Hi, we make motors for robot builders, and one of them needs an AC servo motor for a joint of its industrial arm, with a holding brake and an absolute encoder built in. We'd sell 20,000 a year. It's an 850 W motor: 5.39 N m at 1,500 rpm, 13.8 N m peak and 3,000 rpm at the top, from a 200 V three-phase drive that gives 7.6 A continuously. With the power off it has to hold 12 N m. The controller has 24 V DC for the brake. It reads a 24-bit position over RS-485 through an eight-pin, A-coded M12 cable, which also brings 5 V and a 3.6 V battery. The count of turns must survive a power cut, and a cable change too.

The joint is fixed: a 130 mm square pad, a 110 h7 pilot, four M8 screws on a 145 mm circle, and a 16 h6 shaft with a 5 mm key that ends 50 mm from the face. There's gear oil on that side. The pinion loads the shaft with 490 N sideways, 34 mm from the face, and 98 N along it; I want 20,000 hours from the bearings at rated speed. Behind the face we have 185 mm. The body must stay within the 130 mm square, except under the connectors, which may stand up to 100 mm from the shaft line. Keep it under 8.5 kg. It's IP67, in 40 °C air.

Price is middle of the market: no luxuries, but a dead joint stops a whole line. We can pay for tooling at this volume, but we have nobody to wind coils by hand. A fitter must be able to change the brake or the encoder without cutting or soldering a wire. The motors travel in trays, so the connectors need covering.

**Design reasoning**

**Fitting the torque into the space**

The pad and the 185 mm behind it decide most of this motor. A brake, a rear bearing and an encoder have to share that length with the stator, all on one shaft. I put the stator in front, next to the flange that carries its heat away, then the brake, the rear bearing and the encoder.

The rotor is 81.8 mm across with its wrap, and its stack is 42 mm long. Rated torque then needs a shear in the air gap of 5.39 / (2π × 0.0409² × 0.042) = 12 kPa, which is moderate for a motor without a fan. A slimmer rotor of 60 mm would need 42 × (40.9/30)² = 78 mm of stack at the same shear. That makes the motor 36 mm longer, 203 mm behind the face, so it loses. A fatter one has no room: the frame is already 126 mm across.

I choose ten poles and twelve slots, with one coil to a tooth, because the end turns are short. A one-piece stator would leave slot mouths of only about 2.4 mm for a needle that lays 1.09 mm wire, and nobody here winds by hand. So each tooth is a separate stack. It is machine wound in the open, then slid into a dovetail of a closed yoke ring and bonded. I keep the ring closed so that the frame can grip it all round.

The drive settles the turns. With 33 to a coil, 132 to a phase, and an estimated 0.66 mWb a pole, I get 0.86 N m/A and 156 V at 3,000 rpm. Torque alone takes 5.39 / 0.86 = 6.3 A; I allow 6.9 A with losses. With 27 turns the current would be 7.7 A before losses, over the drive's limit. With 42 the back voltage would reach 199 V and leave nothing to drive current with. The flux puts the 10 mm tooth at 0.66 mWb / (10 × 42 mm²) = 1.6 T, enough for M400-50A sheet.

Twelve slots and ten poles cog every 6 degrees, so the magnets sit in two rows 3 degrees apart. They are glued to the rotor and wrapped in 0.2 mm of glass fibre, which leaves a running gap of 0.6 mm. At top speed each pulls outward with only 0.0118 kg × 314² × 0.039 m = 45 N.

**Housing, shaft and bearings**

Flange, frame, rear bracket and encoder cover are die-cast in A380 and machined on their fits. At this volume the dies are justified, and they core the larger screw holes and form the ribs. The stator's core is 0.2 mm larger than the frame's bore. The frame is heated to 150 °C and grows by 118 × 21e-6 × 130 = 0.32 mm, so the stator drops in freely. At 130 °C about 0.07 mm of grip remains. The shrink opens the frame's end seats a little, so the spigots that enter them are turned 0.06 and 0.1 mm larger. Epoxy potting ties the windings to the frame.

The side load sits 43.5 mm in front of the front bearing's middle, and the bearings are 120.3 mm apart. The front one carries 490 × 163.8 / 120.3 = 667 N. With the axial load and the preload I count 700 N, and a 6005 rated at 11.2 kN lasts (11,200/700)³ million turns, about 45,000 hours at 1,500 rpm. It is bonded into the flange and locates the rotor both ways. The rear 6003 is small enough to pass through the brake, and slides under a wave washer. An aluminium seat would open by some 0.04 mm when hot, so it runs in a steel liner.

The shaft is 42CrMo4. Where the output keyway ends, I count only a 13 mm core. Bending from the side load and peak torque together give 62 MPa there. Even if the notch at the keyway's end triples that, 186 MPa stands against some 350 MPa of fatigue strength for this steel, quenched and tempered.

**Holding the arm without power**

Springs must close the brake, and 24 V must open it. Six springs of 101 N press an armature on a friction disc, and the disc on a counter plate. Two faces at a mean radius of 38.5 mm hold 2 × 0.35 × 607 × 0.0385 = 16 N m. A single face would hold 8 N m, which fails. With a friction of 0.28 the two still hold 13 N m.

The air gap is 0.15 mm, set by three ground spacers, the ground armature and a disc faced to thickness, so there is nothing to adjust. The disc is phenolic and slides on a toothed, sintered hub. The magnet's body is a forged ring of mild steel; the armature and the counter plate are blanked and ground.

**Angle, plugs and water**

An encoder with its own bearings would need a coupling as well. I put a glass code disc straight on the shaft's end instead, on a ground 1:10 cone that leaves no play. Such a cone holds itself, and a puller would have to grip beside the glass, so the hole for the hub's M4 screw is tapped M5. The grinding centre in the shaft's end is 5 mm wide, though, and an M5 screw would dig into it. So with the M4 screw out, an M4 x 8 set screw first goes into the shaft's thread, flush with its end. An M5 screw turned into the hub's hole then bears on the set screw and lifts the hub. At 1 N m the M4 screw seats the hub with about 1 / (0.2 × 0.004) = 1,250 N, and freeing it takes less. Even the whole of that puts only 1,250 / (π × 5 × 2.1 / 2) = 76 MPa of shear on the 2.1 mm of thread, which 6061-T6 bears. A moulded carrier holds the emitter below the disc and the board above it. A small ring magnet on the disc lets a sleeping circuit count turns from the battery. For a cable change there is a second, two-pin connector for a stand-by battery.

Flying leads from the windings would have to be cut or unsoldered in service. The power connector's three phase contacts therefore reach down through the rear bracket into a socket on a ring-shaped wiring board on the coils. Its two brake contacts enter a socket on the brake. Only the earth has a lead here, under its own screw. In the connector, the earth contact and a wall stand between the phases and the 24 V. Inside the cover, latching plugs with eight, two and three ways cannot be swapped.

A two-lip oil seal runs on the shaft. O-rings seal the three housing joints and the encoder connector, and a gasket the power connector. The one hole through the frame's wall holds a pressed pin, under the label. Soft caps cover the connectors in transit.

**Putting it together**

The stator goes into the frame and is potted. The flange, complete with bearing and rotor, goes in from the front, guided against the magnets' pull. The brake is built into the rear bracket on the bench. That unit slides over the rear bearing while the shaft is turned until the hub's teeth drop into the disc. The power connector plugs in from above. Carrier, disc, board and cover follow. Last, a direct current locks the rotor, and the disc's angle is written to memory.

Service runs backwards: the encoder comes off first, then the power connector, then the bracket with its brake.

**Against the brief**

- Ratings: not shown yet. 5.39 N m at about 6.9 A is less than a tenth under the drive's 7.6 A, on an estimated flux, and 3,000 rpm takes 156 of the 200 V before the winding's own drop. A field calculation with hot magnets has to settle both, and the number of turns; the slots have room for 35. Peak torque takes about 17 A, to be tested with the drive, whose peak current the buyer has yet to state.
- Heat at 40 °C: to be tested. The copper loses 3 × 6.9² × 0.56 Ω = 80 W when hot.
- Holding 12 N m: 16 N m calculated; the lining's friction is to be tested.
- Release on 24 V: to be tested, and a weak spot. Hot and at 21.6 V, I estimate a pull of 640 N across a gap worn to 0.3 mm, against 607 N of springs. The disc must be changed by then.
- 24-bit position: missed in substance. The word has 24 bits, but 1,024 lines with about 1,024 steps in each resolve 20. Before release the encoder board needs a finer interpolator, with 2^24 / 1,024 = 16,384 steps to a line; it may cost more, and whether the disc's signals are clean enough for it has to be tested. The model has neither that nor the RS-485 driver yet.
- Turn count through a power cut and a cable change: missed so far. The magnet, the battery contacts and their leads are there, but the model doesn't have the encoder board's circuit yet. Its turn sensors, the current it draws asleep and the changeover between the two batteries have to be worked out, and then tested.
- Pad, pilot, screws, shaft and M12 cable: met in size, with 130 mm square, a 110 mm pilot, four M8 on 145 mm, a 16 mm shaft with a 5 mm key that ends 50 mm out, and eight A-coded pins. The pilot's h7 and the shaft's h6 must still be added to the model's tolerances.
- Bearings: met for fatigue, about 45,000 hours against 20,000. How long their grease lasts has to be worked out from their temperature in the heat test, and the grease chosen to suit.
- Length behind the face: met, 167 of 185 mm. Body: met, 129.4 mm behind the 130 mm flange; only the power connector's seat stands out, to 71.3 mm above the shaft line. Connectors: met, 89 of 100 mm at the corners of the power connector's cap.
- Mass: met, about 7.5 of 8.5 kg.
- IP67, and the shaft seal against gear oil: to be tested.
- No hand winding: met.
- Brake and encoder changed without cutting or soldering: met. An M5 screw lifts the disc's hub off its cone without touching the glass. The disc's angle must then be written again.
- Covered connectors: met.
- Price: not costed. Parts, dies and assembly must be priced at 20,000 a year and set against the middle of the market before release.

design.py (build123d, millimetres) builds the pieces and their assembly, and ends with product, the parts list, where each made piece names the folder of its shop programs. Its other words: bodies: what moves as one, the first standing still; joins: how the copies of a body hold; joints: a tree, each at 0 in the pose drawn; after: joints that move first; stops: copies that meet at the end of a range; springs: their two ends; cables: drawn only; order: each copy with the way it comes from, and how far; show: about six seconds of the product at work; stands: false if it is held, hung or bolted down; mounted: what a wall, door or bench holds; part_of: the larger machine; carries: the load of its use; yearly: how many are made in a year; spec: the ratings, loads, sizes and flows of such a product; drives: what moves each axis; tolerances: datums, sizes and fits that matter, by piece. Part 1 of 3:

FILE: design.py
"""850 W AC servo motor for a robot joint: 10 poles, 12 slots, holding brake and absolute encoder.

Pieces on the shaft line share one frame: z runs back from the mounting face, y is up, x is to the right seen from behind.
"""
import math
from functools import cache

from build123d import *


# ---------------------------------------------------------------- shop sizes
STOCK = 0.5  # left on cast faces that are machined
DRAFT = 1  # degrees, die castings
FINE_DRAFT = 0.6  # degrees, mouldings and long walls
MOULD_ROOT, PLATE_ROOT = 0.6, 0.4  # inside corners of the power connector: in its rooms, and beside its screws' heads
SHUT_DRAFT = 3.5  # degrees, where the die's steel shuts on steel
LEAD, EDGE_BREAK = 0.5, 0.3  # lead-in of bores and spigots; chamfer on cut edges that a hand meets
SPIGOT, SPIGOT_PLAY = 5, 0.04  # length, and what it is under its bore
IN_LINE = 0.03  # the zone for the axes of the seats that centre the rotor
CORD, GROOVE_W, GROOVE_DEPTH, GROOVE_AT = 1.5, 2, 1.2, 1.5  # O-rings
GASKET_T, GASKET_GAP = 2, 1.5  # free and clamped
BEARING_FIT, BEARING_PLAY, KEY_FIT, SEAL_FIT = 0.01, 0.02, 0.02, 0.2  # k5 shaft, H7 bore, P9 keyway, rubber rim
PITCH = {2: 0.4, 2.5: 0.45, 3: 0.5, 4: 0.7, 5: 0.8, 6: 1}
CLEAR = {2: 2.4, 2.5: 2.9, 3: 3.4, 4: 4.5, 5: 5.5, 6: 6.6, 8: 9}
RELIEF = 0.3  # undercut at a shoulder
DRILL_POINT = 140
DOWEL_D, DOWEL_L, DOWEL_IN, DOWEL_FIT, DOWEL_DRILL, DOWEL_SLIP = 3, 8, 4.5, 0.02, 2.8, 3.2  # pressed into one piece, it slips into the next
DOWEL_OUT = DOWEL_L - DOWEL_IN  # shorter than a spigot, which centres first

# ---------------------------------------------------------------- front flange (IEC 60072 style: pilot 110 h7, 4 x M8 on 145)
FLANGE, FLANGE_CORNER, FLANGE_T = 130, 20, 11
PILOT_R, PILOT_H, RIM_R = 55, 6, 49.3
BOSS_R, BOSS_Z, DISH_Z = 29.8, -6.5, -0.5
MOUNT_R, MOUNT_ANGLE, JACK_ANGLE = 72.5, 45, 53
TIE_R, TIE_ANGLE = 68, 30  # the screws that hold flange, frame and bracket together
NOTCH_W, NOTCH_DEPTH = 12, 7
EDGE_HOLE_Z, EDGE_HOLE_SINK, EDGE_HOLE_DEPTH = 5, 7, 5
SEAL_R, SEAL_W, SEAL_CHAMFER = 20, 6, 1
WEB_Z, FLANGE_RIB_Z, RIB_T = 4, 9, 2.5
CHANNEL_R, CHANNEL_Z = (60, 62), 4.5  # cored under the frame
LIP_R, LIP_Z, LAND_R, HUB_R = 18, 1.6, 21.9, 28  # the bearing's outer ring bears on the land, and its seal clears the lip
BEARING_R, FRONT_BEARING_Z, FRONT_BEARING_W = 23.5, 3.5, 12  # 6005
RETAINER_Z = FRONT_BEARING_Z + FRONT_BEARING_W
RETAINER_T, RETAINER_IN, RETAINER_W, RETAINER_OUT, RETAINER_SCREW_R, RETAINER_ANGLE = 2, 20.5, 54, 36, 30, 45

# ---------------------------------------------------------------- frame
FRAME_R, FRAME_END = 63, 67.5
FRONT_BORE_R, CORE_R = 58, 59
FRONT_GROWTH, REAR_GROWTH = 0.06, 0.1  # the two seats open by this much as the frame shrinks on the core, and their spigots are that much larger
FRAME_DOWEL_R, FRAME_DOWEL_ANGLE = 62, 125  # one in each end
STATOR_KEY_IN, STATOR_KEY_L, STATOR_KEY_Z = 57.9, 5, 55  # a pin through the wall, under the label
RIB_IN, RIB_OUT, RIB_TOP, RIB_ROOT = 27, 38.5, 64.7, 2
FLUTE_Z, FIN_T, FLUTE_END, FLUTE_W, FLUTE_DEPTH = 22, 1.4, 66.5, 3.6, 1.2
LOW_FIN_X, LOW_FIN_T, LOW_FIN_TOP, LOW_FIN_Z = 24, 1.8, 61.5, (16, 59)
FRONT_TAP, REAR_TAP, RIB_CORE = 14, 11.5, 8
PINS_MEET = 44  # the screws' holes are cored right through the fluted ribs, by a pin from each end
LABEL_W, LABEL_Z, LABEL_T = 34, (37.5, 58.5), 0.2

# ---------------------------------------------------------------- rear bracket
PLATE_T, EAR_T, EAR_IN = 4, 10, 26.5
STEP_Z, BRACKET_END, TAIL_R, WALL_Z = 108, 130, 58.8, 125.5
TAIL_FIN_X, TAIL_FIN_T, TAIL_FIN_R = range(-25, 36, 10), 3.4, 62.6
PEDESTAL_W, PEDESTAL_TOP, PEDESTAL_END = 39, 71.3, 98
SPINE_X, SPINE_TOP, SLIT_W, SHOULDER_X, SHOULDER_TOP, SHOULDER_BEVEL = (-19.7, 21.7), 59, 1.6, 27.5, 57.2, 2.4  # the slits run out at the rear, and the bevelled fin stays under the barrel
DUCT_X, DUCT_TOP, SLIT_Z = (-27, -26.2), (61.5, 58.3), 105  # in front, and behind
WINDOW_W, WINDOW_Z, LEDGE_W, LEDGE_END, LEDGE_Y = 26.6, (74, 86), 22, 95, 63
EARTH_X, EARTH_Z = 6.5, 91
BRACKET_IN, YOKE_SEAT, YOKE_PILOT = 56.5, 122, 4
REAR_BEARING_R, REAR_BEARING_Z, REAR_BEARING_W = 17.5, 124.8, 10  # 6003, which passes through the brake
REAR_HUB_R, REAR_LIP_R, HUB_END = 26, 14.5, 140
LINER_R, LINER_END, LINER_L, LINER_FIT, LINER_PLAY = 21.5, 133.3, 10.8, 0.08, 0.01
LINER_CLOSURE = 0.03  # its bore closes by this much as it is pressed in, and is ground that much larger
WAVE_D, WAVE_T, WAVE_H, WAVE_ROOM_R = (30.4, 36.6), 0.5, 2.2, 18.6
WAVE_Z = REAR_BEARING_Z + REAR_BEARING_W
WAVE_END = WAVE_Z + WAVE_H
YOKE_SCREW_R, YOKE_SCREW_ANGLE, YOKE_DOWEL_ANGLE = 30, 30, 0
LOBE_R, LOBE_ANGLE, LOBE_TAP = 30.5, 90, 6.5
CARRIER_PEG, CARRIER_PEG_D, CARRIER_PEG_L = (0, -22.5), 3, 1.5

# ---------------------------------------------------------------- encoder cover
COVER_Z, COVER_END, COVER_R, COVER_BORE_R, COVER_WALL, COVER_EDGE = 132, 167, 41.5, 39, 2.8, 4
COVER_SCREW_R, COVER_SCREW_ANGLE, COVER_EAR_T, COVER_EAR_W, COVER_TAP = 46.5, 45, 4, 10, 7.2
DECK_X, DECK_Y = (-26, 16), 45.7
DECK_POCKETS = (14, -5.5)  # from the front and from behind
COVER_DOWEL = (0, 42.3)

# ---------------------------------------------------------------- connectors
PIN_ROW_Z, PIN_PITCH, POWER_PIN_D, BRAKE_PITCH, BRAKE_PIN_D = 77.5, 4.2, 1.6, 2.5, 1
PHASE_X, PARTITION_X, PARTITION_T, BRAKE_X = -6.2, 5.2, 1.3, 9.5  # the earth and a wall stand between the phases and the 24 V
PIN_TOP, EARTH_TOP, PARTITION_TOP, EARTH_TAIL = 9, 11, 12.2, 4  # a plug meets the wall first, then the earth
STEM_END, STEM_WALL, PIN_TIP = 52, 1.4, 45  # over the shaft: the live contacts reach down to their sockets
PIN_COLLAR, PIN_COLLAR_L = 0.3, 1.2  # buried in the floor, it holds a contact both ways
POWER_PLATE_T, POWER_SCREW_X, POWER_SCREW_Z, POWER_TAP = 2.7, 16.3, (70.5, 92.5), 7
SHROUD_W, SHROUD_D, SHROUD_H, SHROUD_WALL = 28.6, 9, 12.7, 1.4
STEP_W, STEP_D, STEP_H, HOOD_D, HOOD_H, HOOD_RIB_X = 26, 4.5, 6, 7, 11.3, (-9.5, -2, 5.5)
LID_W, LID_D, LID_T, LID_PLUG = 32, 10, 2, 3
LATCH_X, LATCH_Z, LATCH_W, LATCH_T, LATCH_H, LATCH_TAB, LATCH_WINDOW = -7, 4, 5, 0.6, 4, (3, 1.8), (2, 2.3)
LATCH_TANG, LATCH_NOTCH, LATCH_SILL = 3.2, (0.9, 1.2), 0.3
PAD_X, PAD_Z, SKIRT_T, SKIRT_H, SKIRT_L, SKIRT_PLAY = 15.2, (73, 89.5), 1.8, 5, 6.5, 0.3
PHASE_SOCKET, BRAKE_SOCKET, SOCKET_Y, FUNNEL = (13.2, 2.7), (7.5, 1.7), (42, 51.5), 0.7  # width, and wall beside the pins
SOCKET_Z, SOCKET_PLATE_T = (140, COVER_END), 2.8
SIGNAL_AT, SIGNAL_R = (-13.5, 154), 6.3
M12_R, M12_PITCH, M12_MOUTH_R, M12_KEY, SIGNAL_PIN_R, SIGNAL_PIN_D = 6, 1, 4.25, (0.8, 0.35), 2.75, 0.8  # IEC 61076-2-101, M12 x 1, A-coded, 8 pins
M12_THREAD, M12_DEPTH, M12_SETBACK = 8.5, 9, 1.5  # from its rim: the thread's end, the mouth's floor and the pins' tips
BATTERY_AT, BATTERY_W, BATTERY_H, BATTERY_PITCH = (7, 155.5), 12, 9, 4
BATTERY_WALL, CATCH_W, CATCH_H, CATCH_DEPTH, CATCH_LIP, CATCH_RAMP = 1.9, 6, 2.2, 0.7, 2.3, 1.4  # a pocket in two sides for the plug's latches
BATTERY_TOP, SIGNAL_TAIL, CUP_D, WELL_R, NOSE_R, NOSE_L, GLAND_LEAD = 10, 2.5, 1.4, 5.9, 5.5, 3, 0.3
GLAND_R = NOSE_R + GROOVE_DEPTH
SOCKET_SCREW_X, SOCKET_SCREW_Z, SOCKET_BOSS_H = -5.5, (146, 163.5), 4.5
CAP_WALL, TALL_CAP_H, TALL_CAP_SLANT, LOW_CAP_H = 1.3, 16.5, 17, 11
PIP_D, PIP_TOP_D, PIP_H = 4.8, 3, 2
CAP_LIP_W, CAP_LIP_Y, CAP_LIP_Z = 11, (5.8, 8.8), (10, 11.8)

# ---------------------------------------------------------------- stator
SLOTS, POLES, SHEET, SHEETS, STACK_Z = 12, 10, 0.5, 84, 20
STACK = SHEET * SHEETS
STACK_END = STACK_Z + STACK
SHRINK_FIT = 0.2  # the core is this much larger than the frame's bore; 0.07 of it is left at 130 C
KEYED_TOOTH, STATOR_NOTCH = 82.5, (3.1, 1.3)  # the angle of the tooth behind which the yoke's notch runs on the frame's pin
BORE_R, TOOTH_W, TIP_W, TIP_X, YOKE_X = 41.5, 10, 19.2, 42.8, 52.5
DOVETAIL_W, DOVETAIL_DEPTH, DOVETAIL_FLANK, DOVETAIL_PLAY, PUNCH_R = 7, 2.5, 20, 0.02, 0.3  # a tooth's root in the yoke
BOBBIN_WALL, BOBBIN_END, INNER_CHEEK, OUTER_CHEEK, PHASE_GAP = 1.2, 1.5, 7.5, 9.5, 0.8
BOBBIN_ROOT, LEG_ROOT = 0.7, 0.55  # inside corners, over the stack's end and in the slots
GUIDE_X, GUIDE_D, GUIDE_H = 42.9, 2, 12.5  # posts that lead the wiring board onto the wire ends
WIRE_D, COIL_LEAD_X, COIL_LEAD_Y = 1, 46.5, 3.5
BOARD_T, RING_IN, RING_OUT, PHASE_PAD_Y = 1.6, 43, 54.5, 45.5
RING_Z = STACK_END + OUTER_CHEEK
POTTING_IN, POTTING_OUT, POTTING_Z = 41.7, 55, (10, 75)

# ---------------------------------------------------------------- shaft and rotor
SHAFT_TIP, SHAFT_D, SHOULDER_Z, TRACK_D, TRACK_LEAD = -50, 16, -18, 22, 4  # shaft end 16 h6 with a DIN 6885 keyway
KEY, KEY_Z, KEY_DEPTH, END_TAP, CENTRES = (5, 5, 25), -34, 3, 12, (6, 5)
FRONT_SEAT_D, FRONT_SEAT_Z, ABUTMENT_D, COLLAR_D, COLLAR_T = 25, 0.6, 30, 36, 3
ROTOR_SEAT_D, HUB_SEAT_D, NECK_D, REAR_SEAT_D = 32, 28, 22, 17
STUB_D, STUB_TAPER, STUB_Z, SHAFT_END, STUB_TAP = 10, 1 / 10, 138, 146, 8  # the code disc's cone, ground with the bearing seats
HUB_Z, HUB_L, NECK_Z = 72, 20, 99
HUB_KEY, HUB_KEY_DEPTH, HUB_KEYWAY, HUB_PLAY = (8, 7, 18), 4, 3.3, 0.04
CLIPS = {25: (1.2, 23.9, 4.4, 3), 28: (1.5, 26.6, 4.7, 3.2), 17: (1, 16.2, 3.8, 2.3)}  # DIN 471: thickness, groove, lug, width
ROTOR_R, MAGNET_T, MAGNET_ARC, WRAP_T, SKEW, ROTOR_FIT = 37.2, 3.5, 31.5, 0.2, 3, 0.08
NIB_W, NIB_H, VENT_R, VENT_D, SKEW_PIN_L = 2.6, 1, 24, 6, 40
BALANCE_R, BALANCE_T, BALANCE_FIT = 30, 6, 0.06
FRONT_BALANCE_R, FRONT_BALANCE_T = 26, 2  # it runs inside the heads of the retainer's screws

# ---------------------------------------------------------------- brake
YOKE_R, YOKE_IN, YOKE_L, YOKE_TAP = 53.5, 21, 27, 9.2
COIL_IN, COIL_OUT, COIL_DEPTH, LEAD_NOTCH = 34, 44.5, 22, 5
AIR_GAP, ARMATURE_T, ARMATURE_IN, COUNTER_T, COUNTER_IN = 0.15, 4.8, 23, 3.8, 28
LINING_T, LINING_IN, LINING_R = 5, 33, 43.5
YOKE_Z = YOKE_SEAT - YOKE_L
ARMATURE_Z = YOKE_Z - AIR_GAP - ARMATURE_T
LINING_Z = ARMATURE_Z - LINING_T
COUNTER_Z = LINING_Z - COUNTER_T
SPACER_R, SPACER_ANGLE, SPACER_D, SPACER_PLAY, COUNTER_EAR = 48, 30, 7, 0.2, 55
LEAD_AT, LEAD_HOLE, LUG_AT, BRAKE_LUG_T = (BRAKE_X, 47), 5, (19, 44), 2  # the brake's socket: its neck, which the leads enter, and its screw
SPRINGS, SPRING_R, SPRING_D, SPRING_WIRE, SPRING_COILS, SPRING_L, SPRING_FREE, POCKET_D = 6, 28.5, 7.5, 1.3, 7, 16, 21.8, 8
TEETH, TOOTH_TIP_R, TOOTH_ROOT_R, TOOTH_WIDTHS, TOOTH_LEAD = 16, 22, 19.5, (2.8, 4.6), 0.8
SPLINE_PLAY = 0.12  # square to each flank; the disc's draft leaves 0.08, half a degree of backlash

# ---------------------------------------------------------------- encoder
CARRIER_R, CARRIER_T, CARRIER_IN, GUARD_R, GUARD_H = 34.5, 2.5, 12.5, (23, 24.8), 6.5
CARRIER_PILOT, CRUSH_RIBS, CRUSH_R, CRUSH = 2, 6, 0.5, 0.04
POST_R, POST_ANGLE, POST_D, POST_HOLE, POST_GRIP = 27, 30, 5.6, 1.8, 5.5
PEG_R, PEG_ANGLES, PEG_POST_D, PEG_D, PEG_HOLE = 25.6, (180, 330), 3.2, 2, 2.05
DISC_R, DISC_T, DISC_Z, DISC_PLAY = 19.5, 0.8, 146.8, 0.1
DISC_HUB_R, DISC_FLANGE_R, DISC_HUB_Z, DISC_HUB_END, DISC_DRAW = 8, 12, 138.7, 148.6, 0.5
EXTRACTOR = 5  # M5 through the disc hub's end; the M4 disc screw passes it freely
EMITTER_R, EMITTER = 17.5, (5, 5, 3)
ENCODER_Z, ENCODER_R, ENCODER_IN, BOARD_HOLE = 149.5, 31, 5, 2.4
SIGNAL_PLUG, BATTERY_PLUG, EMITTER_PLUG = (-9, 24), (7, 24), (27, -2.5)  # the middle of each socket's mouth
PLUG_PITCH, HEADER_D, HEADER_H, PLUG_IN, PLUG_OUT = 1.25, 4.05, 4.25, 3.2, 2.5  # JST GH
EMITTER_WAYS = 3  # the middle one is empty: this plug and the battery's can't be swapped


# ================================================================ helpers
def tan(degrees):
    return math.tan(math.radians(degrees))


def polar(radius, degrees):
    return radius * math.cos(math.radians(degrees)), radius * math.sin(math.radians(degrees))


def circle_of(radius, count, start=0):
    """Evenly spaced points on a circle."""
    return [polar(radius, start + 360 * k / count) for k in range(count)]


def outline(points, plane=Plane.XY):
    """A closed sketch through points; a third number rounds that corner."""
    corners = [p[:2] for p in points]
    if sum(a[0] * b[1] - b[0] * a[1] for a, b in zip(corners, corners[1:] + corners[:1])) < 0:
        corners.reverse()
    with BuildSketch(plane) as shape:
        Polygon(*corners, align=None)
        for point in (p for p in points if len(p) == 3):
            fillet(shape.vertices().sort_by_distance((*point[:2], 0))[0], point[2])
    return shape.sketch


def section(points):
    """Half a section through the axis, as (radius, z)."""
    return outline(points, Plane.XZ)


def ring(inner, outer, z0, z1):
    return section([(inner, z0), (outer, z0), (outer, z1), (inner, z1)])


def patch(x0, x1, y0, y1, z, corner=0):
    """A rectangle at height z."""
    return outline([(x, y, corner) if corner else (x, y) for x, y in ((x0, y0), (x1, y0), (x1, y1), (x0, y1))], Plane.XY.offset(z))


def level(y):
    """The plane at height y over the shaft, whose own y runs toward the shaft's end."""
    return Plane(origin=(0, y, 0), x_dir=(1, 0, 0), z_dir=(0, 1, 0))


def drill_depth(size, depth):
    """Full-diameter depth of the tap drill under a blind thread."""
    return depth + 2 * PITCH[size]


def drill_tip(diameter):
    return diameter / 2 / tan(DRILL_POINT / 2)


@cache
def blind_hole(size, depth, core, floor):
    """From z = 0 downward: a hole of that size, and under it what its drill leaves."""
    steps = [(size / 2, -depth), (core / 2, -depth)] if core < size else []
    with BuildPart() as hole:
        revolve(section([(0, 0), (size / 2, 0), *steps, (core / 2, -floor), (0, -floor - drill_tip(core))]), Axis.Z)
    return hole.part


def tapped(size, depth):
    return blind_hole(size, depth, size - PITCH[size], drill_depth(size, depth))


def drilled(size, depth):
    return blind_hole(size, depth, size, depth)


REAM_DEPTH, REAM_ROOM, SLIP_DEPTH = DOWEL_IN + 0.3, 0.7, DOWEL_OUT + 0.5


def dowel_seat():
    return blind_hole(DOWEL_D - DOWEL_FIT, REAM_DEPTH, DOWEL_DRILL, REAM_DEPTH + REAM_ROOM)


def lobe(inner, middle, radius):
    """A round boss on the x axis, tied to a hub."""
    with BuildSketch() as shape:
        with Locations((middle, 0)):
            Circle(radius)
            Rectangle(middle - inner, 2 * radius, align=(Align.MAX, Align.CENTER))
    return shape.sketch


def spigot_path(bore_r, z, way):
    """A spigot with its O-ring groove and lead-in, from its shoulder at z to its tip; way is 1 or -1 along the axis."""
    r, root = bore_r - SPIGOT_PLAY / 2, bore_r - GROOVE_DEPTH
    steps = [(r, 0), (r, GROOVE_AT), (root, GROOVE_AT), (root, GROOVE_AT + GROOVE_W), (r, GROOVE_AT + GROOVE_W), (r, SPIGOT - LEAD), (r - LEAD, SPIGOT)]
    return [(radius, z + way * along) for radius, along in steps]


FLANGE_SPIGOT, BRACKET_SPIGOT = spigot_path(FRONT_BORE_R + FRONT_GROWTH / 2, FLANGE_T, 1), spigot_path(CORE_R + REAR_GROWTH / 2, FRAME_END, -1)
TIE_X, TIE_Y = polar(TIE_R, TIE_ANGLE + 90)  # the screw of the top side
FRAME_DOWEL, YOKE_DOWEL = polar(FRAME_DOWEL_R, FRAME_DOWEL_ANGLE), polar(YOKE_SCREW_R, YOKE_DOWEL_ANGLE)
SIDES = PolarLocations(0, 4).locations
FAR = 95  # beyond every corner
OVER = (180, 0, 0)


# ================================================================ housing
@cache
def flange_notch():
    """The recess for a tie screw's head, open to the top edge."""
    with BuildPart() as notch:
        with BuildSketch(Plane.XY.offset(DISH_Z)):
            with Locations((TIE_X, TIE_Y + NOTCH_W / 2)):
                SlotCenterToCenter(NOTCH_W, NOTCH_W + 0.2, rotation=90)
        extrude(amount=NOTCH_DEPTH - DISH_Z, taper=SHUT_DRAFT)
    return notch.part


@cache
def flange_channel():
    """Cores the plate out from one tie screw to the next, where the frame covers it."""
    inner, outer = CHANNEL_R
    start, end, pocket = TIE_ANGLE + 8, TIE_ANGLE + 82, (RIB_IN + 1.5, RIB_OUT - 1.5)
    on = lambda x: (x, math.sqrt(outer**2 - x**2))
    with BuildPart() as channel:
        with BuildSketch(Plane.XY.offset(CHANNEL_Z)):
            with BuildLine():
                RadiusArc(polar(inner, end), polar(inner, start), inner)
                Line(polar(inner, start), polar(outer, start))
                RadiusArc(on(pocket[1]), polar(outer, start), outer)
                Polyline(on(pocket[1]), (pocket[1], outer), (pocket[0], outer), on(pocket[0]))
                RadiusArc(polar(outer, end), on(pocket[0]), outer)
                Line(polar(outer, end), polar(inner, end))
            make_face()
            Rectangle(EDGE_HOLE_SINK + 2, FLANGE + 2, mode=Mode.SUBTRACT)  # a web for the hole in the edge
            fillet(vertices(), 0.8)
        extrude(amount=FLANGE_T + STOCK - CHANNEL_Z, taper=-3.5 * DRAFT)
    return channel.part


@cache
def flange_casting():
    back, tip, hub = FLANGE_T + STOCK, FLANGE_T + SPIGOT, RETAINER_Z + STOCK
    wall, seal_end = FRONT_BORE_R - 2.5, BOSS_Z + SEAL_W - STOCK
    with BuildPart() as flange:
        with BuildSketch(Plane.XY.offset(-STOCK)):
            RectangleRounded(FLANGE, FLANGE, FLANGE_CORNER)
        extrude(amount=back + STOCK, taper=DRAFT)
        Cylinder(FRONT_BORE_R, 4 * FLANGE_T, mode=Mode.SUBTRACT)
        revolve(section([  # seal boss, dish, pilot, spigot, web and bearing hub
            (SEAL_R - STOCK, BOSS_Z), (BOSS_R, BOSS_Z, 1.5), (BOSS_R + 0.3, DISH_Z, 1.5), (RIM_R - 0.8, DISH_Z, 1.5), (RIM_R, -PILOT_H, 0.8),
            (PILOT_R + STOCK, -PILOT_H), (PILOT_R + STOCK + 0.2, -STOCK), (FRONT_BORE_R + STOCK + 0.2, -STOCK), (FRONT_BORE_R + STOCK + 0.2, back),
            (FRONT_BORE_R + STOCK, tip), (wall, tip), (wall - 0.5, WEB_Z, 2), (HUB_R + 0.4, WEB_Z, 1.5), (HUB_R, hub),
            (BEARING_R - STOCK, hub), (BEARING_R - STOCK - 0.4, FRONT_BEARING_Z + STOCK), (LAND_R, FRONT_BEARING_Z + STOCK),
            (LAND_R - 0.1, LIP_Z, 0.3), (LIP_R - STOCK, LIP_Z), (LIP_R - STOCK - 0.1, seal_end), (SEAL_R - STOCK - 0.3, seal_end)]), Axis.Z)
        with BuildSketch(Plane.XY.offset(WEB_Z - 1)):  # ribs
            with PolarLocations((HUB_R + wall) / 2, 8):
                Rectangle(wall - HUB_R + 2, RIB_T + 0.4)
        extrude(amount=FLANGE_RIB_Z - WEB_Z + 1, taper=2 * DRAFT)
        with BuildSketch(Plane.XY.offset(WEB_Z - 1)):  # bosses for the retainer
            with PolarLocations(RETAINER_SCREW_R, 4, RETAINER_ANGLE):
                Circle(3.8)
        extrude(amount=hub - WEB_Z + 1, taper=1.5 * DRAFT)
        with Locations(SIDES):
            add([flange_notch(), flange_channel()], mode=Mode.SUBTRACT)
        with BuildSketch(Plane.XY.offset(back)):  # cored holes
            with PolarLocations(MOUNT_R, 4, MOUNT_ANGLE):
                Circle(CLEAR[8] / 2 - 0.3)
            with PolarLocations(TIE_R, 4, TIE_ANGLE):
                Circle(CLEAR[6] / 2 - 0.3)
            with PolarLocations(MOUNT_R, 4, JACK_ANGLE):
                Circle(1.55)
        extrude(amount=-back - STOCK, taper=1.5 * DRAFT, mode=Mode.SUBTRACT)
        with BuildSketch(Plane.XY.offset(back)):  # pockets in the corners' backs
            with PolarLocations(MOUNT_R + 2, 4, 2 * MOUNT_ANGLE - JACK_ANGLE):
                Circle(2.4)
        extrude(amount=CHANNEL_Z - 1 - back, taper=3.5 * DRAFT, mode=Mode.SUBTRACT)
    return flange.part


FLANGE_PILOT = [(PILOT_R - LEAD, -PILOT_H), (PILOT_R - 0.01, -PILOT_H + LEAD), (PILOT_R - 0.01, 0)]
SEAL_BORE = [(SEAL_R + SEAL_CHAMFER, BOSS_Z), (SEAL_R, BOSS_Z + SEAL_CHAMFER), (SEAL_R, BOSS_Z + SEAL_W)]
SEAT_R = BEARING_R + BEARING_PLAY / 2
FRONT_SEAT = [(BEARING_R + LEAD, RETAINER_Z), (SEAT_R, RETAINER_Z - LEAD), (SEAT_R, FRONT_BEARING_Z), (LIP_R, FRONT_BEARING_Z), (LIP_R, BOSS_Z + SEAL_W)]
RETAINER_TAP = 7
OPEN_HOLES = [(MOUNT_ANGLE, CLEAR[8]), (JACK_ANGLE, 4)]  # for the mounting screws, and M4 for jacking screws


def make_flange():
    with BuildPart() as flange:
        add(flange_casting())
        revolve(section([*FLANGE_PILOT, (FAR, 0), (FAR, -PILOT_H)]), Axis.Z, mode=Mode.SUBTRACT)  # pilot and mounting face
        revolve(section([(FAR, FLANGE_T), *FLANGE_SPIGOT, (FAR, FLANGE_T + SPIGOT)]), Axis.Z, mode=Mode.SUBTRACT)
        revolve(section([(0, BOSS_Z), *SEAL_BORE, *FRONT_SEAT[::-1], (RETAINER_OUT, RETAINER_Z), (RETAINER_OUT, STACK_Z), (0, STACK_Z)]), Axis.Z, mode=Mode.SUBTRACT)
        for angle, diameter in OPEN_HOLES:
            with Locations(*[Location((*place, z), turn) for place in circle_of(MOUNT_R, 4, angle) for z, turn in ((0, OVER), (FLANGE_T, (0, 0, 0)))]):
                CounterSinkHole(diameter / 2, diameter / 2 + EDGE_BREAK, FLANGE_T, 90)
        with PolarLocations(TIE_R, 4, TIE_ANGLE):
            Hole(CLEAR[6] / 2)
        with Locations((0, 0, RETAINER_Z)), PolarLocations(RETAINER_SCREW_R, 4, RETAINER_ANGLE):
            add(tapped(3, RETAINER_TAP), mode=Mode.SUBTRACT)
        with Locations((*FRAME_DOWEL, FLANGE_T)):
            add(drilled(DOWEL_SLIP, SLIP_DEPTH), mode=Mode.SUBTRACT)
        with Locations(level(FLANGE / 2) * Pos(0, -EDGE_HOLE_Z)):
            add(tapped(4, EDGE_HOLE_DEPTH), mode=Mode.SUBTRACT)
            Cone(0, EDGE_HOLE_SINK / 2, EDGE_HOLE_SINK / 2, align=(Align.CENTER, Align.CENTER, Align.MAX), mode=Mode.SUBTRACT)
    return flange.part


@cache
def frame_flutes():
    """What the top slide takes out of its two ribs: deep slots between three fins, and two shallow flutes along the rib that holds the screws."""
    slot = (RIB_OUT - RIB_IN - 3 * FIN_T) / 2
    with BuildPart() as flutes:
        with BuildSketch(level(RIB_TOP)):
            with Locations(((RIB_IN + RIB_OUT) / 2, -FLUTE_Z)), GridLocations(slot + FIN_T, 0, 2, 1):
                Rectangle(slot, FRAME_END, align=(Align.CENTER, Align.MAX))
        extrude(amount=-20, taper=DRAFT)
        Cylinder(FRAME_R, 2 * FAR, mode=Mode.SUBTRACT)
        with BuildSketch(level(RIB_TOP)):
            with Locations((-(RIB_IN + RIB_OUT) / 2, -(FLUTE_Z + FLUTE_END) / 2)), GridLocations(slot + FIN_T, 0, 2, 1):
                RectangleRounded(FLUTE_W, FLUTE_END - FLUTE_Z, 1)
        extrude(amount=-FLUTE_DEPTH, taper=15)
    return flutes.part


@cache
def frame_casting():
    """Four like sides, each formed by its own slide."""
    front, back, foot = FLANGE_T - STOCK, FRAME_END + STOCK, 47
    lean = (RIB_TOP - foot) * tan(DRAFT)
    rib = outline([(RIB_IN - lean, foot + 7), (RIB_OUT + lean, foot), (RIB_OUT, RIB_TOP), (RIB_IN, RIB_TOP)])
    with BuildPart() as low_fins:
        with BuildSketch(level(LOW_FIN_TOP)):
            with Locations(*[(way * LOW_FIN_X, -sum(LOW_FIN_Z) / 2) for way in (1, -1)]):
                SlotOverall(LOW_FIN_Z[1] - LOW_FIN_Z[0], LOW_FIN_T, rotation=90)
        extrude(amount=-5, taper=-2 * DRAFT)
    with BuildPart() as frame:
        with BuildSketch(Plane.XY.offset(front)) as profile:
            Circle(FRAME_R)
            with Locations(SIDES):
                add([rib, rib.mirror(Plane.YZ)])
            fillet([v for v in profile.vertices() if abs(math.hypot(v.X, v.Y) - FRAME_R) < 0.01 and min(abs(v.X), abs(v.Y)) > RIB_OUT], RIB_ROOT)
        extrude(amount=back - front)
        with Locations(SIDES):
            add(low_fins.part)
            add(frame_flutes(), mode=Mode.SUBTRACT)
        revolve(section([(0, front), (FRONT_BORE_R - STOCK, front), (FRONT_BORE_R - STOCK - 0.2, STACK_Z + STOCK),
                         (CORE_R - 0.9, STACK_Z + STOCK), (CORE_R - 0.35, back), (0, back)]), Axis.Z, mode=Mode.SUBTRACT)
        cored = ((front, TIE_ANGLE, 6, PINS_MEET - front, DRAFT), (back, TIE_ANGLE, 5, PINS_MEET - back, DRAFT), (front, -TIE_ANGLE, 6, RIB_CORE, 1.5 * DRAFT))
        for z, angle, size, depth, draft in cored:  # the screws' holes, and the finned ribs' roots
            with BuildSketch(Plane.XY.offset(z)):
                with PolarLocations(TIE_R, 4, angle):
                    Circle((size - PITCH[size]) / 2 - 0.1)
            extrude(amount=depth, taper=draft, mode=Mode.SUBTRACT)
    return frame.part


FRAME_BORE = [(CORE_R + LEAD, FRAME_END), (CORE_R, FRAME_END - LEAD), (CORE_R, STACK_Z), (FRONT_BORE_R, STACK_Z), (FRONT_BORE_R, FLANGE_T + LEAD), (FRONT_BORE_R + LEAD, FLANGE_T)]
STATOR_KEY = Rot(Z=KEYED_TOOTH) * Plane.YZ.offset(STATOR_KEY_IN).location * Pos(0, STATOR_KEY_Z)  # its z points out through the wall
FRAME_DOWELS = [Location((*FRAME_DOWEL, FLANGE_T), OVER), Pos(*FRAME_DOWEL, FRAME_END)]


def make_frame():
    with BuildPart() as frame:
        add(frame_casting())
        revolve(section([(0, FRAME_END + 1), (FAR, FRAME_END + 1), (FAR, FRAME_END), *FRAME_BORE, (FAR, FLANGE_T), (FAR, 0), (0, 0)]), Axis.Z, mode=Mode.SUBTRACT)
        for x, y in circle_of(TIE_R, 4, TIE_ANGLE):
            with Locations(Location((x, y, FLANGE_T), OVER)):
                add(tapped(6, FRONT_TAP), mode=Mode.SUBTRACT)
            with Locations((x, y, FRAME_END)):
                add(tapped(5, REAR_TAP), mode=Mode.SUBTRACT)
        with Locations(FRAME_DOWELS):
            add(dowel_seat(), mode=Mode.SUBTRACT)
        with Locations(STATOR_KEY):
            Hole((DOWEL_D - DOWEL_FIT) / 2, 2 * STATOR_KEY_L)
    return frame.part


def well_outline(out=0):
    """The mouth of the well under the power connector, in the plane of level()."""
    window, ledge, front, step, end = WINDOW_W / 2 + out, LEDGE_W / 2 + out, out - WINDOW_Z[0], -WINDOW_Z[1] - out, -LEDGE_END - out
    side = [(window, front, 2), (window, step, 1.2), (ledge, step, 0.9), (ledge, end, 2)]
    return outline(side + [(-x, y, corner) for x, y, corner in side[::-1]])


@cache
def bracket_well():
    """A window for the contacts, and a ledge for the earth screw."""
    top = PEDESTAL_TOP + 1
    with BuildPart() as well:
        extrude(level(top) * patch(-LEDGE_W / 2, LEDGE_W / 2, -LEDGE_END, -WINDOW_Z[0] - 2, 0, 2), LEDGE_Y - top, taper=1.5 * DRAFT)
        extrude(level(top) * patch(-WINDOW_W / 2, WINDOW_W / 2, -WINDOW_Z[1], -WINDOW_Z[0], 0, 2), STEM_END - top, taper=1.5 * DRAFT)
    return well.part


@cache
def bracket_room():
    """The room for the brake, with the ribs and bosses that its yoke is seated on."""
    mouth, seat = FRAME_END - SPIGOT, YOKE_SEAT - STOCK
    with BuildPart() as room:
        revolve(section([(0, mouth), (BRACKET_IN, mouth), (BRACKET_IN - (WALL_Z - mouth) * tan(DRAFT), WALL_Z, 2), (REAR_HUB_R + 0.3, WALL_Z, 1), (REAR_HUB_R, seat),
                         (LINER_R - STOCK, seat), (LINER_R - STOCK - 0.35, LINER_END - STOCK), (WAVE_ROOM_R - STOCK, LINER_END - STOCK),
                         (WAVE_ROOM_R - STOCK - 0.2, WAVE_END - STOCK), (0, WAVE_END - STOCK)]), Axis.Z)
        for inner, top in ((REAR_HUB_R - 1, seat), (YOKE_R - STOCK - 0.3, YOKE_SEAT - YOKE_PILOT)):
            with BuildSketch(Plane.XY.offset(WALL_Z + 1)):
                with PolarLocations(inner, 6, YOKE_SCREW_ANGLE):
                    Rectangle(TAIL_R - inner, RIB_T + (1 if top == seat else 2.5), align=(Align.MIN, Align.CENTER))
            extrude(amount=top - WALL_Z - 1, taper=1.5 * DRAFT, mode=Mode.SUBTRACT)
        with BuildSketch(Plane.XY.offset(WALL_Z + 1)):
            with PolarLocations(COVER_SCREW_R, 4, COVER_SCREW_ANGLE):
                Circle(4.5)
            with PolarLocations(0, 3, YOKE_SCREW_ANGLE):
                add(lobe(REAR_HUB_R - 2, YOKE_SCREW_R, 4.5))
            add(lobe(REAR_HUB_R - 2, YOKE_SCREW_R, 3.5), rotation=YOKE_DOWEL_ANGLE)
        extrude(amount=seat - WALL_Z - 1, taper=2 * DRAFT, mode=Mode.SUBTRACT)
    return room.part


@cache
def bracket_casting():
    front, mouth, seat, hub = FRAME_END - STOCK, FRAME_END - SPIGOT, COVER_Z + STOCK, HUB_END + STOCK
    register, half = COVER_BORE_R - 2.7, PEDESTAL_W / 2 + 0.2
    left, right, crest = SPINE_X[1] + SLIT_W, SPINE_X[0] - SLIT_W - 0.3, SHOULDER_TOP
    with BuildPart() as fin:
        with BuildSketch():
            RectangleRounded(TAIL_FIN_T, 9, 1.5, align=(Align.CENTER, Align.MAX))
        extrude(amount=BRACKET_END - STEP_Z + 1, taper=FINE_DRAFT)
    with BuildPart() as side:  # an ear for the tie screw, and seven fins that leave the way to it free
        extrude(patch(-RIB_OUT, -EAR_IN, 48, RIB_TOP, front), EAR_T + STOCK, taper=DRAFT)
        for x in TAIL_FIN_X:
            with Locations((x, math.sqrt((TAIL_FIN_R - TAIL_FIN_T / 2) ** 2 - x**2) + TAIL_FIN_T / 2 - 0.3, STEP_Z - 1)):
                add(fin.part)
    with BuildPart() as bracket:
        revolve(section([  # spigot, barrel, finned tail, seat for the cover, bearing hub
            (0, mouth), (CORE_R + STOCK, mouth), (CORE_R + STOCK + 0.2, front), (FRAME_R, front), (FRAME_R - (STEP_Z - front) * tan(FINE_DRAFT), STEP_Z),
            (TAIL_R, STEP_Z), (TAIL_R - 0.4, BRACKET_END, 1), (COVER_R + 0.7, BRACKET_END), (COVER_R + 0.5, seat), (COVER_BORE_R + STOCK + 0.2, seat),
            (COVER_BORE_R + STOCK, COVER_Z + SPIGOT), (register, COVER_Z + SPIGOT), (register - 0.3, BRACKET_END), (REAR_HUB_R, BRACKET_END), (REAR_HUB_R - 0.3, hub), (0, hub)]), Axis.Z)
        with BuildSketch(Plane.XY.offset(front)):  # the plate that closes the frame's ribs
            Rectangle(2 * RIB_OUT, 2 * RIB_TOP)
            Rectangle(2 * RIB_TOP, 2 * RIB_OUT)
        extrude(amount=PLATE_T + STOCK, taper=DRAFT)
        with Locations(SIDES):
            add(side.part)
        extrude(patch(-half, half, 54, PEDESTAL_TOP + 0.8, front), PEDESTAL_END - front, taper=FINE_DRAFT)  # under the power connector
        extrude(patch(*SPINE_X, 50, SPINE_TOP, PEDESTAL_END - 1), BRACKET_END - PEDESTAL_END + 1, taper=FINE_DRAFT)
        extrude(outline([(left, 48), (SHOULDER_X, 48), (SHOULDER_X, crest - SHOULDER_BEVEL), (SHOULDER_X - SHOULDER_BEVEL, crest), (left, crest)], Plane.XY.offset(STEP_Z - 1)),
                BRACKET_END - STEP_Z + 1, taper=FINE_DRAFT)  # the bevelled fin on one side of the spine
        loft([outline([(x - 0.6, 50), (inner, 50), (inner, top), (x, top, 2)], Plane.XY.offset(z))
              for x, top, inner, z in zip(DUCT_X, DUCT_TOP, (right + 0.7, right), (front, BRACKET_END))], ruled=True)  # on the other a ridge, which falls to the rear
        extrude(patch(right - 2, 1 - half, 54, DUCT_TOP[0] - 1.8, front), SLIT_Z - front, taper=FINE_DRAFT)
        with BuildSketch(Plane.XY.offset(BRACKET_END - 1)):  # bosses for the cover's screws and dowel
            with PolarLocations(COVER_SCREW_R, 4, COVER_SCREW_ANGLE):
                Circle(COVER_EAR_W / 2)
            with Locations(COVER_DOWEL):
                Circle(3.2)
        extrude(amount=seat - BRACKET_END + 1, taper=1.5 * DRAFT)
        with BuildSketch(Plane.XY.offset(BRACKET_END - 1)):  # lobes for the encoder's carrier
            with PolarLocations(0, 3, LOBE_ANGLE):
                add(lobe(REAR_HUB_R - 2, LOBE_R, 3.8))
        extrude(amount=hub - BRACKET_END + 1, taper=1.5 * DRAFT)
        add([bracket_room(), bracket_well()], mode=Mode.SUBTRACT)
        revolve(section([(0, WALL_Z), (REAR_LIP_R - STOCK - 0.5, WALL_Z), (REAR_LIP_R - STOCK, hub), (0, hub)]), Axis.Z, mode=Mode.SUBTRACT)
        with BuildSketch(Plane.XY.offset(FRAME_END + EAR_T)):  # cored holes
            with PolarLocations(TIE_R, 4, TIE_ANGLE):
                Circle(CLEAR[5] / 2 - 0.3)
        extrude(amount=-EAR_T - STOCK, taper=1.5 * DRAFT, mode=Mode.SUBTRACT)
        with BuildSketch(Plane.XY.offset(BRACKET_END)):
            with PolarLocations(YOKE_SCREW_R, 3, YOKE_SCREW_ANGLE):
                Circle(CLEAR[4] / 2 - 0.3)
        extrude(amount=YOKE_SEAT - STOCK - BRACKET_END, taper=1.5 * DRAFT, mode=Mode.SUBTRACT)
    return bracket.part


YOKE_BORE = [(YOKE_R + LEAD, YOKE_SEAT - YOKE_PILOT), (YOKE_R, YOKE_SEAT - YOKE_PILOT + LEAD), (YOKE_R, YOKE_SEAT)]
REAR_SEAT = [(LINER_R + LEAD, YOKE_SEAT), (LINER_R, YOKE_SEAT + LEAD), (LINER_R, LINER_END), (WAVE_ROOM_R, LINER_END), (WAVE_ROOM_R, WAVE_END), (REAR_LIP_R, WAVE_END)]
REAR_LIP = [(REAR_LIP_R + LEAD, HUB_END), (REAR_LIP_R, HUB_END - LEAD)]
POWER_SCREWS = [(way * POWER_SCREW_X, z) for z in POWER_SCREW_Z for way in (1, -1)]


def make_bracket():
    with BuildPart() as bracket:
        add(bracket_casting())
        revolve(section([(FAR, FRAME_END), *BRACKET_SPIGOT, (FAR, FRAME_END - SPIGOT)]), Axis.Z, mode=Mode.SUBTRACT)
        revolve(section([(TAIL_R, COVER_Z), *spigot_path(COVER_BORE_R, COVER_Z, 1), (TAIL_R, COVER_Z + SPIGOT)]), Axis.Z, mode=Mode.SUBTRACT)
        revolve(section([(0, YOKE_SEAT - YOKE_PILOT), *YOKE_BORE, *REAR_SEAT, *REAR_LIP[::-1], (CARRIER_R, HUB_END), (CARRIER_R, HUB_END + 1), (0, HUB_END + 1)]), Axis.Z, mode=Mode.SUBTRACT)
        extrude(patch(-PEDESTAL_W, PEDESTAL_W, PEDESTAL_TOP, FAR, FRAME_END), STEP_Z - FRAME_END, mode=Mode.SUBTRACT)  # the gasket's face
        with Locations((0, 0, FRAME_END)), PolarLocations(TIE_R, 4, TIE_ANGLE):
            Hole(CLEAR[5] / 2, EAR_T)
        with Locations((0, 0, BRACKET_END)), PolarLocations(YOKE_SCREW_R, 3, YOKE_SCREW_ANGLE):
            Hole(CLEAR[4] / 2, BRACKET_END - YOKE_SEAT)
        with Locations((0, 0, COVER_Z)), PolarLocations(COVER_SCREW_R, 4, COVER_SCREW_ANGLE):
            add(tapped(4, COVER_TAP), mode=Mode.SUBTRACT)
        with Locations((0, 0, HUB_END)), PolarLocations(LOBE_R, 3, LOBE_ANGLE):
            add(tapped(3, LOBE_TAP), mode=Mode.SUBTRACT)
        with Locations(Location((*FRAME_DOWEL, FRAME_END), OVER), (*COVER_DOWEL, COVER_Z)):
            add(drilled(DOWEL_SLIP, SLIP_DEPTH), mode=Mode.SUBTRACT)
        with Locations((*YOKE_DOWEL, BRACKET_END)):
            Hole(DOWEL_SLIP / 2, BRACKET_END - YOKE_SEAT)
        with Locations((*CARRIER_PEG, HUB_END)):
            add(drilled(CARRIER_PEG_D, CARRIER_PEG_L + 0.5), mode=Mode.SUBTRACT)
        with Locations(*[level(PEDESTAL_TOP) * Pos(x, -z) for x, z in POWER_SCREWS]):
            add(tapped(2.5, POWER_TAP), mode=Mode.SUBTRACT)
        with Locations(level(LEDGE_Y) * Pos(EARTH_X, -EARTH_Z)):  # M3, for the earth
            Hole(3 / 2, 9)
    return bracket.part


LINER_OUT = [(LINER_R - LEAD, LINER_L), (LINER_R + LINER_FIT / 2, LINER_L - 1), (LINER_R + LINER_FIT / 2, 0)]
LINER_IN = REAR_BEARING_R + (LINER_PLAY + LINER_CLOSURE) / 2
LINER_BORE = [(REAR_BEARING_R + 1, 0), (LINER_IN, 1.7), (LINER_IN, LINER_L)]


def make_liner():
    """The floating bearing's seat: steel, which grows as the ring does. It shuts the wave washer in."""
    with BuildPart() as liner:
        revolve(section(LINER_OUT + LINER_BORE), Axis.Z)
    return liner.part


@cache
def cover_wells():
    """The ways for the leads of the two rear connectors."""
    with BuildPart() as wells:
        with BuildSketch(level(DECK_Y + 1)):
            with Locations(*[(x, -z) for x, z in (SIGNAL_AT, BATTERY_AT)]):
                Circle(WELL_R)
        extrude(amount=-16, taper=2 * DRAFT)
    return wells.part


@cache
def cover_room():
    front, roof = COVER_Z - STOCK, COVER_END - COVER_WALL
    with BuildPart() as room:
        revolve(section([(0, front), (COVER_BORE_R - 0.4, front), (COVER_BORE_R - 0.4 - (roof - front) * tan(1.5 * DRAFT), roof, 2), (0, roof)]), Axis.Z)
    return room.part


@cache
def cover_pocket(z, depth):
    """Cores the deck's thick corner out."""
    x0, x1, top = DECK_X[0] + 2.2, SIGNAL_AT[0] - 1, DECK_Y - 2.4
    with BuildPart() as pocket:
        extrude(outline([(x0, top, 1), (x1, top, 1), (x1, top - 3.6, 1), (x0, top - 8.8, 1)], Plane.XY.offset(z)), depth, taper=2.5 * DRAFT)
    return pocket.part


@cache
def cover_casting():
    front = COVER_Z - STOCK
    with BuildPart() as cover:
        revolve(section([(0, front), (COVER_R, front), (COVER_R - (COVER_END - front) * tan(1.5 * DRAFT), COVER_END, COVER_EDGE), (0, COVER_END)]), Axis.Z)
        extrude(patch(DECK_X[0] - 0.4, DECK_X[1] + 0.4, 26, DECK_Y + 0.8, front), COVER_END - front, taper=FINE_DRAFT)  # deck for the connectors
        with BuildSketch(Plane.XY.offset(front)):
            with PolarLocations(COVER_SCREW_R - 3, 4, COVER_SCREW_ANGLE):
                SlotCenterToCenter(6, COVER_EAR_W)
        extrude(amount=COVER_EAR_T + STOCK, taper=2 * DRAFT)
        add([cover_room(), cover_wells(), *map(cover_pocket, (front, COVER_END), DECK_POCKETS)], mode=Mode.SUBTRACT)
    return cover.part


COVER_BORE = [(COVER_BORE_R + LEAD, COVER_Z), (COVER_BORE_R, COVER_Z + LEAD), (COVER_BORE_R, COVER_Z + SPIGOT + 0.5), (COVER_BORE_R - 1, COVER_Z + SPIGOT + 1.5)]
SOCKET_SCREWS = [(SOCKET_SCREW_X, z) for z in SOCKET_SCREW_Z]
SOCKET_TAP = 4.2


def make_cover():
    with BuildPart() as cover:
        add(cover_casting())
        revolve(section([(0, BRACKET_END), (FAR, BRACKET_END), (FAR, COVER_Z), *COVER_BORE, (0, COVER_BORE[-1][1])]), Axis.Z, mode=Mode.SUBTRACT)
        extrude(patch(-COVER_R, COVER_R, DECK_Y, FAR, COVER_Z), COVER_END - COVER_Z, mode=Mode.SUBTRACT)  # the connector's seat
        with Locations(*[level(DECK_Y) * Pos(x, -z) for x, z in (SIGNAL_AT, BATTERY_AT)]):  # glands for its O-rings
            CounterSinkHole(GLAND_R, GLAND_R + GLAND_LEAD, GROOVE_W, 90)
        with PolarLocations(COVER_SCREW_R, 4, COVER_SCREW_ANGLE):
            Hole(CLEAR[4] / 2, COVER_END)
        with Locations(*[level(DECK_Y) * Pos(x, -z) for x, z in SOCKET_SCREWS]):
            add(tapped(2, SOCKET_TAP), mode=Mode.SUBTRACT)
        with Locations(Location((*COVER_DOWEL, COVER_Z), OVER)):
            add(dowel_seat(), mode=Mode.SUBTRACT)
    return cover.part


def make_label():
    arc = math.degrees(LABEL_W / FRAME_R)
    with BuildPart() as label:
        revolve(ring(FRAME_R, FRAME_R + LABEL_T, *LABEL_Z).rotate(Axis.Z, 90 - arc / 2), Axis.Z, arc)
    return label.part


# ================================================================ connectors: each stands on its plate's underside, with y toward the shaft's end
PHASE_PINS = {phase: (PHASE_X + k * PIN_PITCH, 0) for k, phase in enumerate("VUW", -1)}
EARTH_PIN = (PHASE_X + 2 * PIN_PITCH, 0)
BRAKE_PINS = [(BRAKE_X + way * BRAKE_PITCH / 2, 0) for way in (-1, 1)]
POWER_HOLES = [(x, PIN_ROW_Z - z) for x, z in POWER_SCREWS]
POWER_Y, POWER_FLOOR, SOCKET_FLOOR = PEDESTAL_TOP + GASKET_GAP, 3.5, 3
SHROUD_FRONT = SHROUD_D / 2
LATCH_PLACE = Pos(LATCH_X, SHROUD_FRONT + 1, LATCH_Z)
STEP_X = LATCH_X + LATCH_W / 2 + 1  # beside the catch the step is higher
PLATE_Y = (PIN_ROW_Z - PEDESTAL_END, PIN_ROW_Z - FRAME_END)
PAD_Y = (PIN_ROW_Z - PAD_Z[1], PIN_ROW_Z - PAD_Z[0])

@cache
def contact_pin(diameter, top, floor, tail):
    """A turned contact, moulded into a floor that starts at z = 0."""
    r, collar, low, high = diameter / 2, diameter / 2 + PIN_COLLAR, (floor - PIN_COLLAR_L) / 2, (floor + PIN_COLLAR_L) / 2
    with BuildPart() as pin:
        revolve(section([(0, -tail), (r, -tail, 0.8 * r), (r, low), (collar, low), (collar, high), (r, high), (r, top, 0.8 * r), (0, top)]), Axis.Z)
    return pin.part


def make_power_contact():
    return contact_pin(POWER_PIN_D, PIN_TOP, POWER_FLOOR, POWER_Y - PIN_TIP)


def make_brake_contact():
    return contact_pin(BRAKE_PIN_D, PIN_TOP, POWER_FLOOR, POWER_Y - PIN_TIP)


def make_earth_contact():
    return contact_pin(POWER_PIN_D, EARTH_TOP, POWER_FLOOR, EARTH_TAIL)


def cup_contact(top, floor):
    """Its lead is soldered into a cup under the floor, which is drawn filled"""
    with BuildPart() as pin:
        add(contact_pin(SIGNAL_PIN_D, top, floor, SIGNAL_TAIL - LEAD))
        Cylinder(CUP_D / 2, SIGNAL_TAIL, align=(Align.CENTER, Align.CENTER, Align.MAX))
    return pin.part


def make_signal_contact():
    return cup_contact(SIGNAL_END - M12_SETBACK, M12_FLOOR)


def make_standby_contact():
    return cup_contact(BATTERY_TOP, SOCKET_FLOOR)


@cache
def make_catch():
    """Stands on z = 0: two legs and a bar for the plug's barb, a tab to lead it on, and a notched tang that is moulded in."""
    half, tab, neck, notch = LATCH_W / 2, LATCH_TAB[0] / 2, LATCH_W / 2 - LATCH_NOTCH[0], ((LATCH_NOTCH[1] - LATCH_TANG) / 2, -(LATCH_NOTCH[1] + LATCH_TANG) / 2)
    side = [(tab, LATCH_H + LATCH_TAB[1], 0.5), (tab, LATCH_H, 0.3), (half, LATCH_H, 0.5), (half, notch[0], 0.3), (neck, notch[0], 0.3),
            (neck, notch[1], 0.3), (half, notch[1], 0.3), (half, -LATCH_TANG, 0.3)]
    with BuildPart() as latch:
        with BuildSketch(Plane.XZ):
            add(outline(side + [(-x, y, corner) for x, y, corner in side[::-1]]))
            with Locations((0, LATCH_SILL)):
                RectangleRounded(*LATCH_WINDOW, 0.3, align=(Align.CENTER, Align.MIN), mode=Mode.SUBTRACT)
        extrude(amount=-LATCH_T)
    return latch.part


def power_inserts():
    return [*[Pos(*p) * make_power_contact() for p in PHASE_PINS.values()], Pos(*EARTH_PIN) * make_earth_contact(),
            *[Pos(*p) * make_brake_contact() for p in BRAKE_PINS], LATCH_PLACE * make_catch()]


@cache
def power_hollows():
    """Cored from below: the hood behind the shroud, and the step in front of it."""
    back = SHROUD_FRONT - SHROUD_D
    with BuildPart() as hollows:
        extrude(patch(2 - STEP_W / 2, STEP_W / 2 - 2, back - HOOD_D + 1.8, back - 0.3, 0, 0.8), HOOD_H - 1.8, taper=DRAFT)
        fillet(hollows.edges().group_by(Axis.Z)[-1], MOULD_ROOT)
        extrude(patch(STEP_X + 1.7, STEP_W / 2 - 1.7, SHROUD_FRONT - 0.1, SHROUD_FRONT + 2.5, 0, 0.8), STEP_H - 1.8, taper=DRAFT)
        fillet(hollows.edges(Select.LAST).group_by(Axis.Z)[-1], MOULD_ROOT)
    return hollows.part


def power_mouth():
    """The room for the plug, parted by the wall beside the brake's pins, which also keys it."""
    w, d = SHROUD_W / 2 - SHROUD_WALL, SHROUD_D / 2 - SHROUD_WALL
    with BuildPart() as mouth:
        extrude(patch(-w, w, -d, d, SHROUD_H, 0.8), POWER_FLOOR - SHROUD_H, taper=FINE_DRAFT)
        with BuildSketch(Plane.XY.offset(POWER_FLOOR)):
            with Locations((PARTITION_X, 0)):
                Rectangle(PARTITION_T + 0.1, SHROUD_D)
        extrude(amount=PARTITION_TOP - POWER_FLOOR, taper=FINE_DRAFT, mode=Mode.SUBTRACT)
        fillet(mouth.edges().group_by(Axis.Z)[0], MOULD_ROOT)
    return mouth.part


def on_power_plate(x0, x1, y0, y1, top, corner=0.8, draft=DRAFT):
    """The connector's plate with one block on it, rounded at its foot."""
    with BuildPart() as block:
        extrude(patch(-PEDESTAL_W / 2, PEDESTAL_W / 2, *PLATE_Y, 0, 1), POWER_PLATE_T, taper=DRAFT)
        extrude(patch(x0, x1, y0, y1, 1, corner), top - 1, taper=draft)
        fillet(block.faces().filter_by(Plane.XY).sort_by(Axis.Z)[1].inner_wires().edges(), PLATE_ROOT)
    return block.part


def make_power_housing(inserts=True):
    back = SHROUD_FRONT - SHROUD_D
    skirt, skirt_end = LEDGE_W / 2 - SKIRT_PLAY, PIN_ROW_Z - LEDGE_END + SKIRT_PLAY
    with BuildPart() as housing:
        add([on_power_plate(-SHROUD_W / 2, SHROUD_W / 2, back, SHROUD_FRONT, SHROUD_H, 1, FINE_DRAFT),
             on_power_plate(STEP_X, STEP_W / 2, SHROUD_FRONT - 1, SHROUD_FRONT + STEP_D, STEP_H),
             on_power_plate(-STEP_W / 2, STEP_X + 1, SHROUD_FRONT - 1, SHROUD_FRONT + STEP_D - 1, LATCH_Z),
             on_power_plate(-STEP_W / 2, STEP_W / 2, back - HOOD_D, back + 1, HOOD_H)])
        for x in HOOD_RIB_X:  # catches for the plug
            extrude(patch(x - 1.6, x + 1.6, back - HOOD_D + 0.4, back + 1, HOOD_H - 0.5), 1.7, taper=3 * DRAFT)
        add(power_mouth(), mode=Mode.SUBTRACT)
        for x0, x1 in ((-PEDESTAL_W / 2, -PAD_X), (PAD_X, PEDESTAL_W / 2)):  # pads that take the screws' force and set the gasket's squeeze
            for y0, y1 in zip((PLATE_Y[0], PAD_Y[1]), (PAD_Y[0], PLATE_Y[1])):
                extrude(patch(x0, x1, y0, y1, 0, 1), -GASKET_GAP)
        with BuildSketch():  # a skirt that stiffens the plate over the gasket, and pilots it in the well
            add(patch(-skirt, skirt, skirt_end, skirt_end + 2 * SKIRT_L, 0, 2))
            add(patch(SKIRT_T - skirt, skirt - SKIRT_T, skirt_end + SKIRT_T, skirt_end + 2 * SKIRT_L, 0, 0.6), mode=Mode.SUBTRACT)
            add(patch(-skirt, skirt, skirt_end + SKIRT_L, skirt_end + 2 * SKIRT_L, 0), mode=Mode.SUBTRACT)
        extrude(amount=-SKIRT_H, taper=1.5 * DRAFT)
        with BuildSketch():  # two stems insulate the live contacts down to their sockets
            for x, span, diameter in ((PHASE_X, 2 * PIN_PITCH, POWER_PIN_D), (BRAKE_X, BRAKE_PITCH, BRAKE_PIN_D)):
                with Locations((x, 0)):
                    SlotCenterToCenter(span, diameter + 2 * STEM_WALL)
        extrude(amount=STEM_END - POWER_Y, taper=FINE_DRAFT)
        fillet(housing.edges(Select.LAST).group_by(Axis.Z)[-1], MOULD_ROOT)
        add(power_hollows(), mode=Mode.SUBTRACT)
        if inserts:
            add(power_inserts(), mode=Mode.SUBTRACT)
        with Locations(*POWER_HOLES):
            Hole(CLEAR[2.5] / 2, POWER_PLATE_T)
    return housing.part


def make_power_cap():
    w, d = SHROUD_W / 2 - SHROUD_WALL + 0.1, SHROUD_D / 2 - SHROUD_WALL + 0.1  # a push fit in the shroud
    with BuildPart() as cap:
        extrude(patch(-LID_W / 2, LID_W / 2, -LID_D / 2, LID_D / 2, 0, 0.8), LID_T, taper=2 * DRAFT)
        extrude(patch(-w, w, -d, d, 0, 0.8), -LID_PLUG, taper=FINE_DRAFT)
        extrude(patch(1.2 - w, w - 1.2, 1.2 - d, d - 1.2, -LID_PLUG, 0.5), LID_PLUG, taper=DRAFT, mode=Mode.SUBTRACT)
        extrude(patch(PARTITION_X - 0.9, PARTITION_X + 0.9, -LID_D, LID_D, -LID_PLUG), LID_PLUG + PARTITION_TOP - SHROUD_H + 0.1, taper=DRAFT, mode=Mode.SUBTRACT)
    return cap.part


SOCKET_MID, SOCKET_D = sum(SOCKET_Z) / 2, SOCKET_Z[1] - SOCKET_Z[0]
SIGNAL_XY, BATTERY_XY, *SOCKET_HOLES = [(x, SOCKET_MID - z) for x, z in (SIGNAL_AT, BATTERY_AT, *SOCKET_SCREWS)]
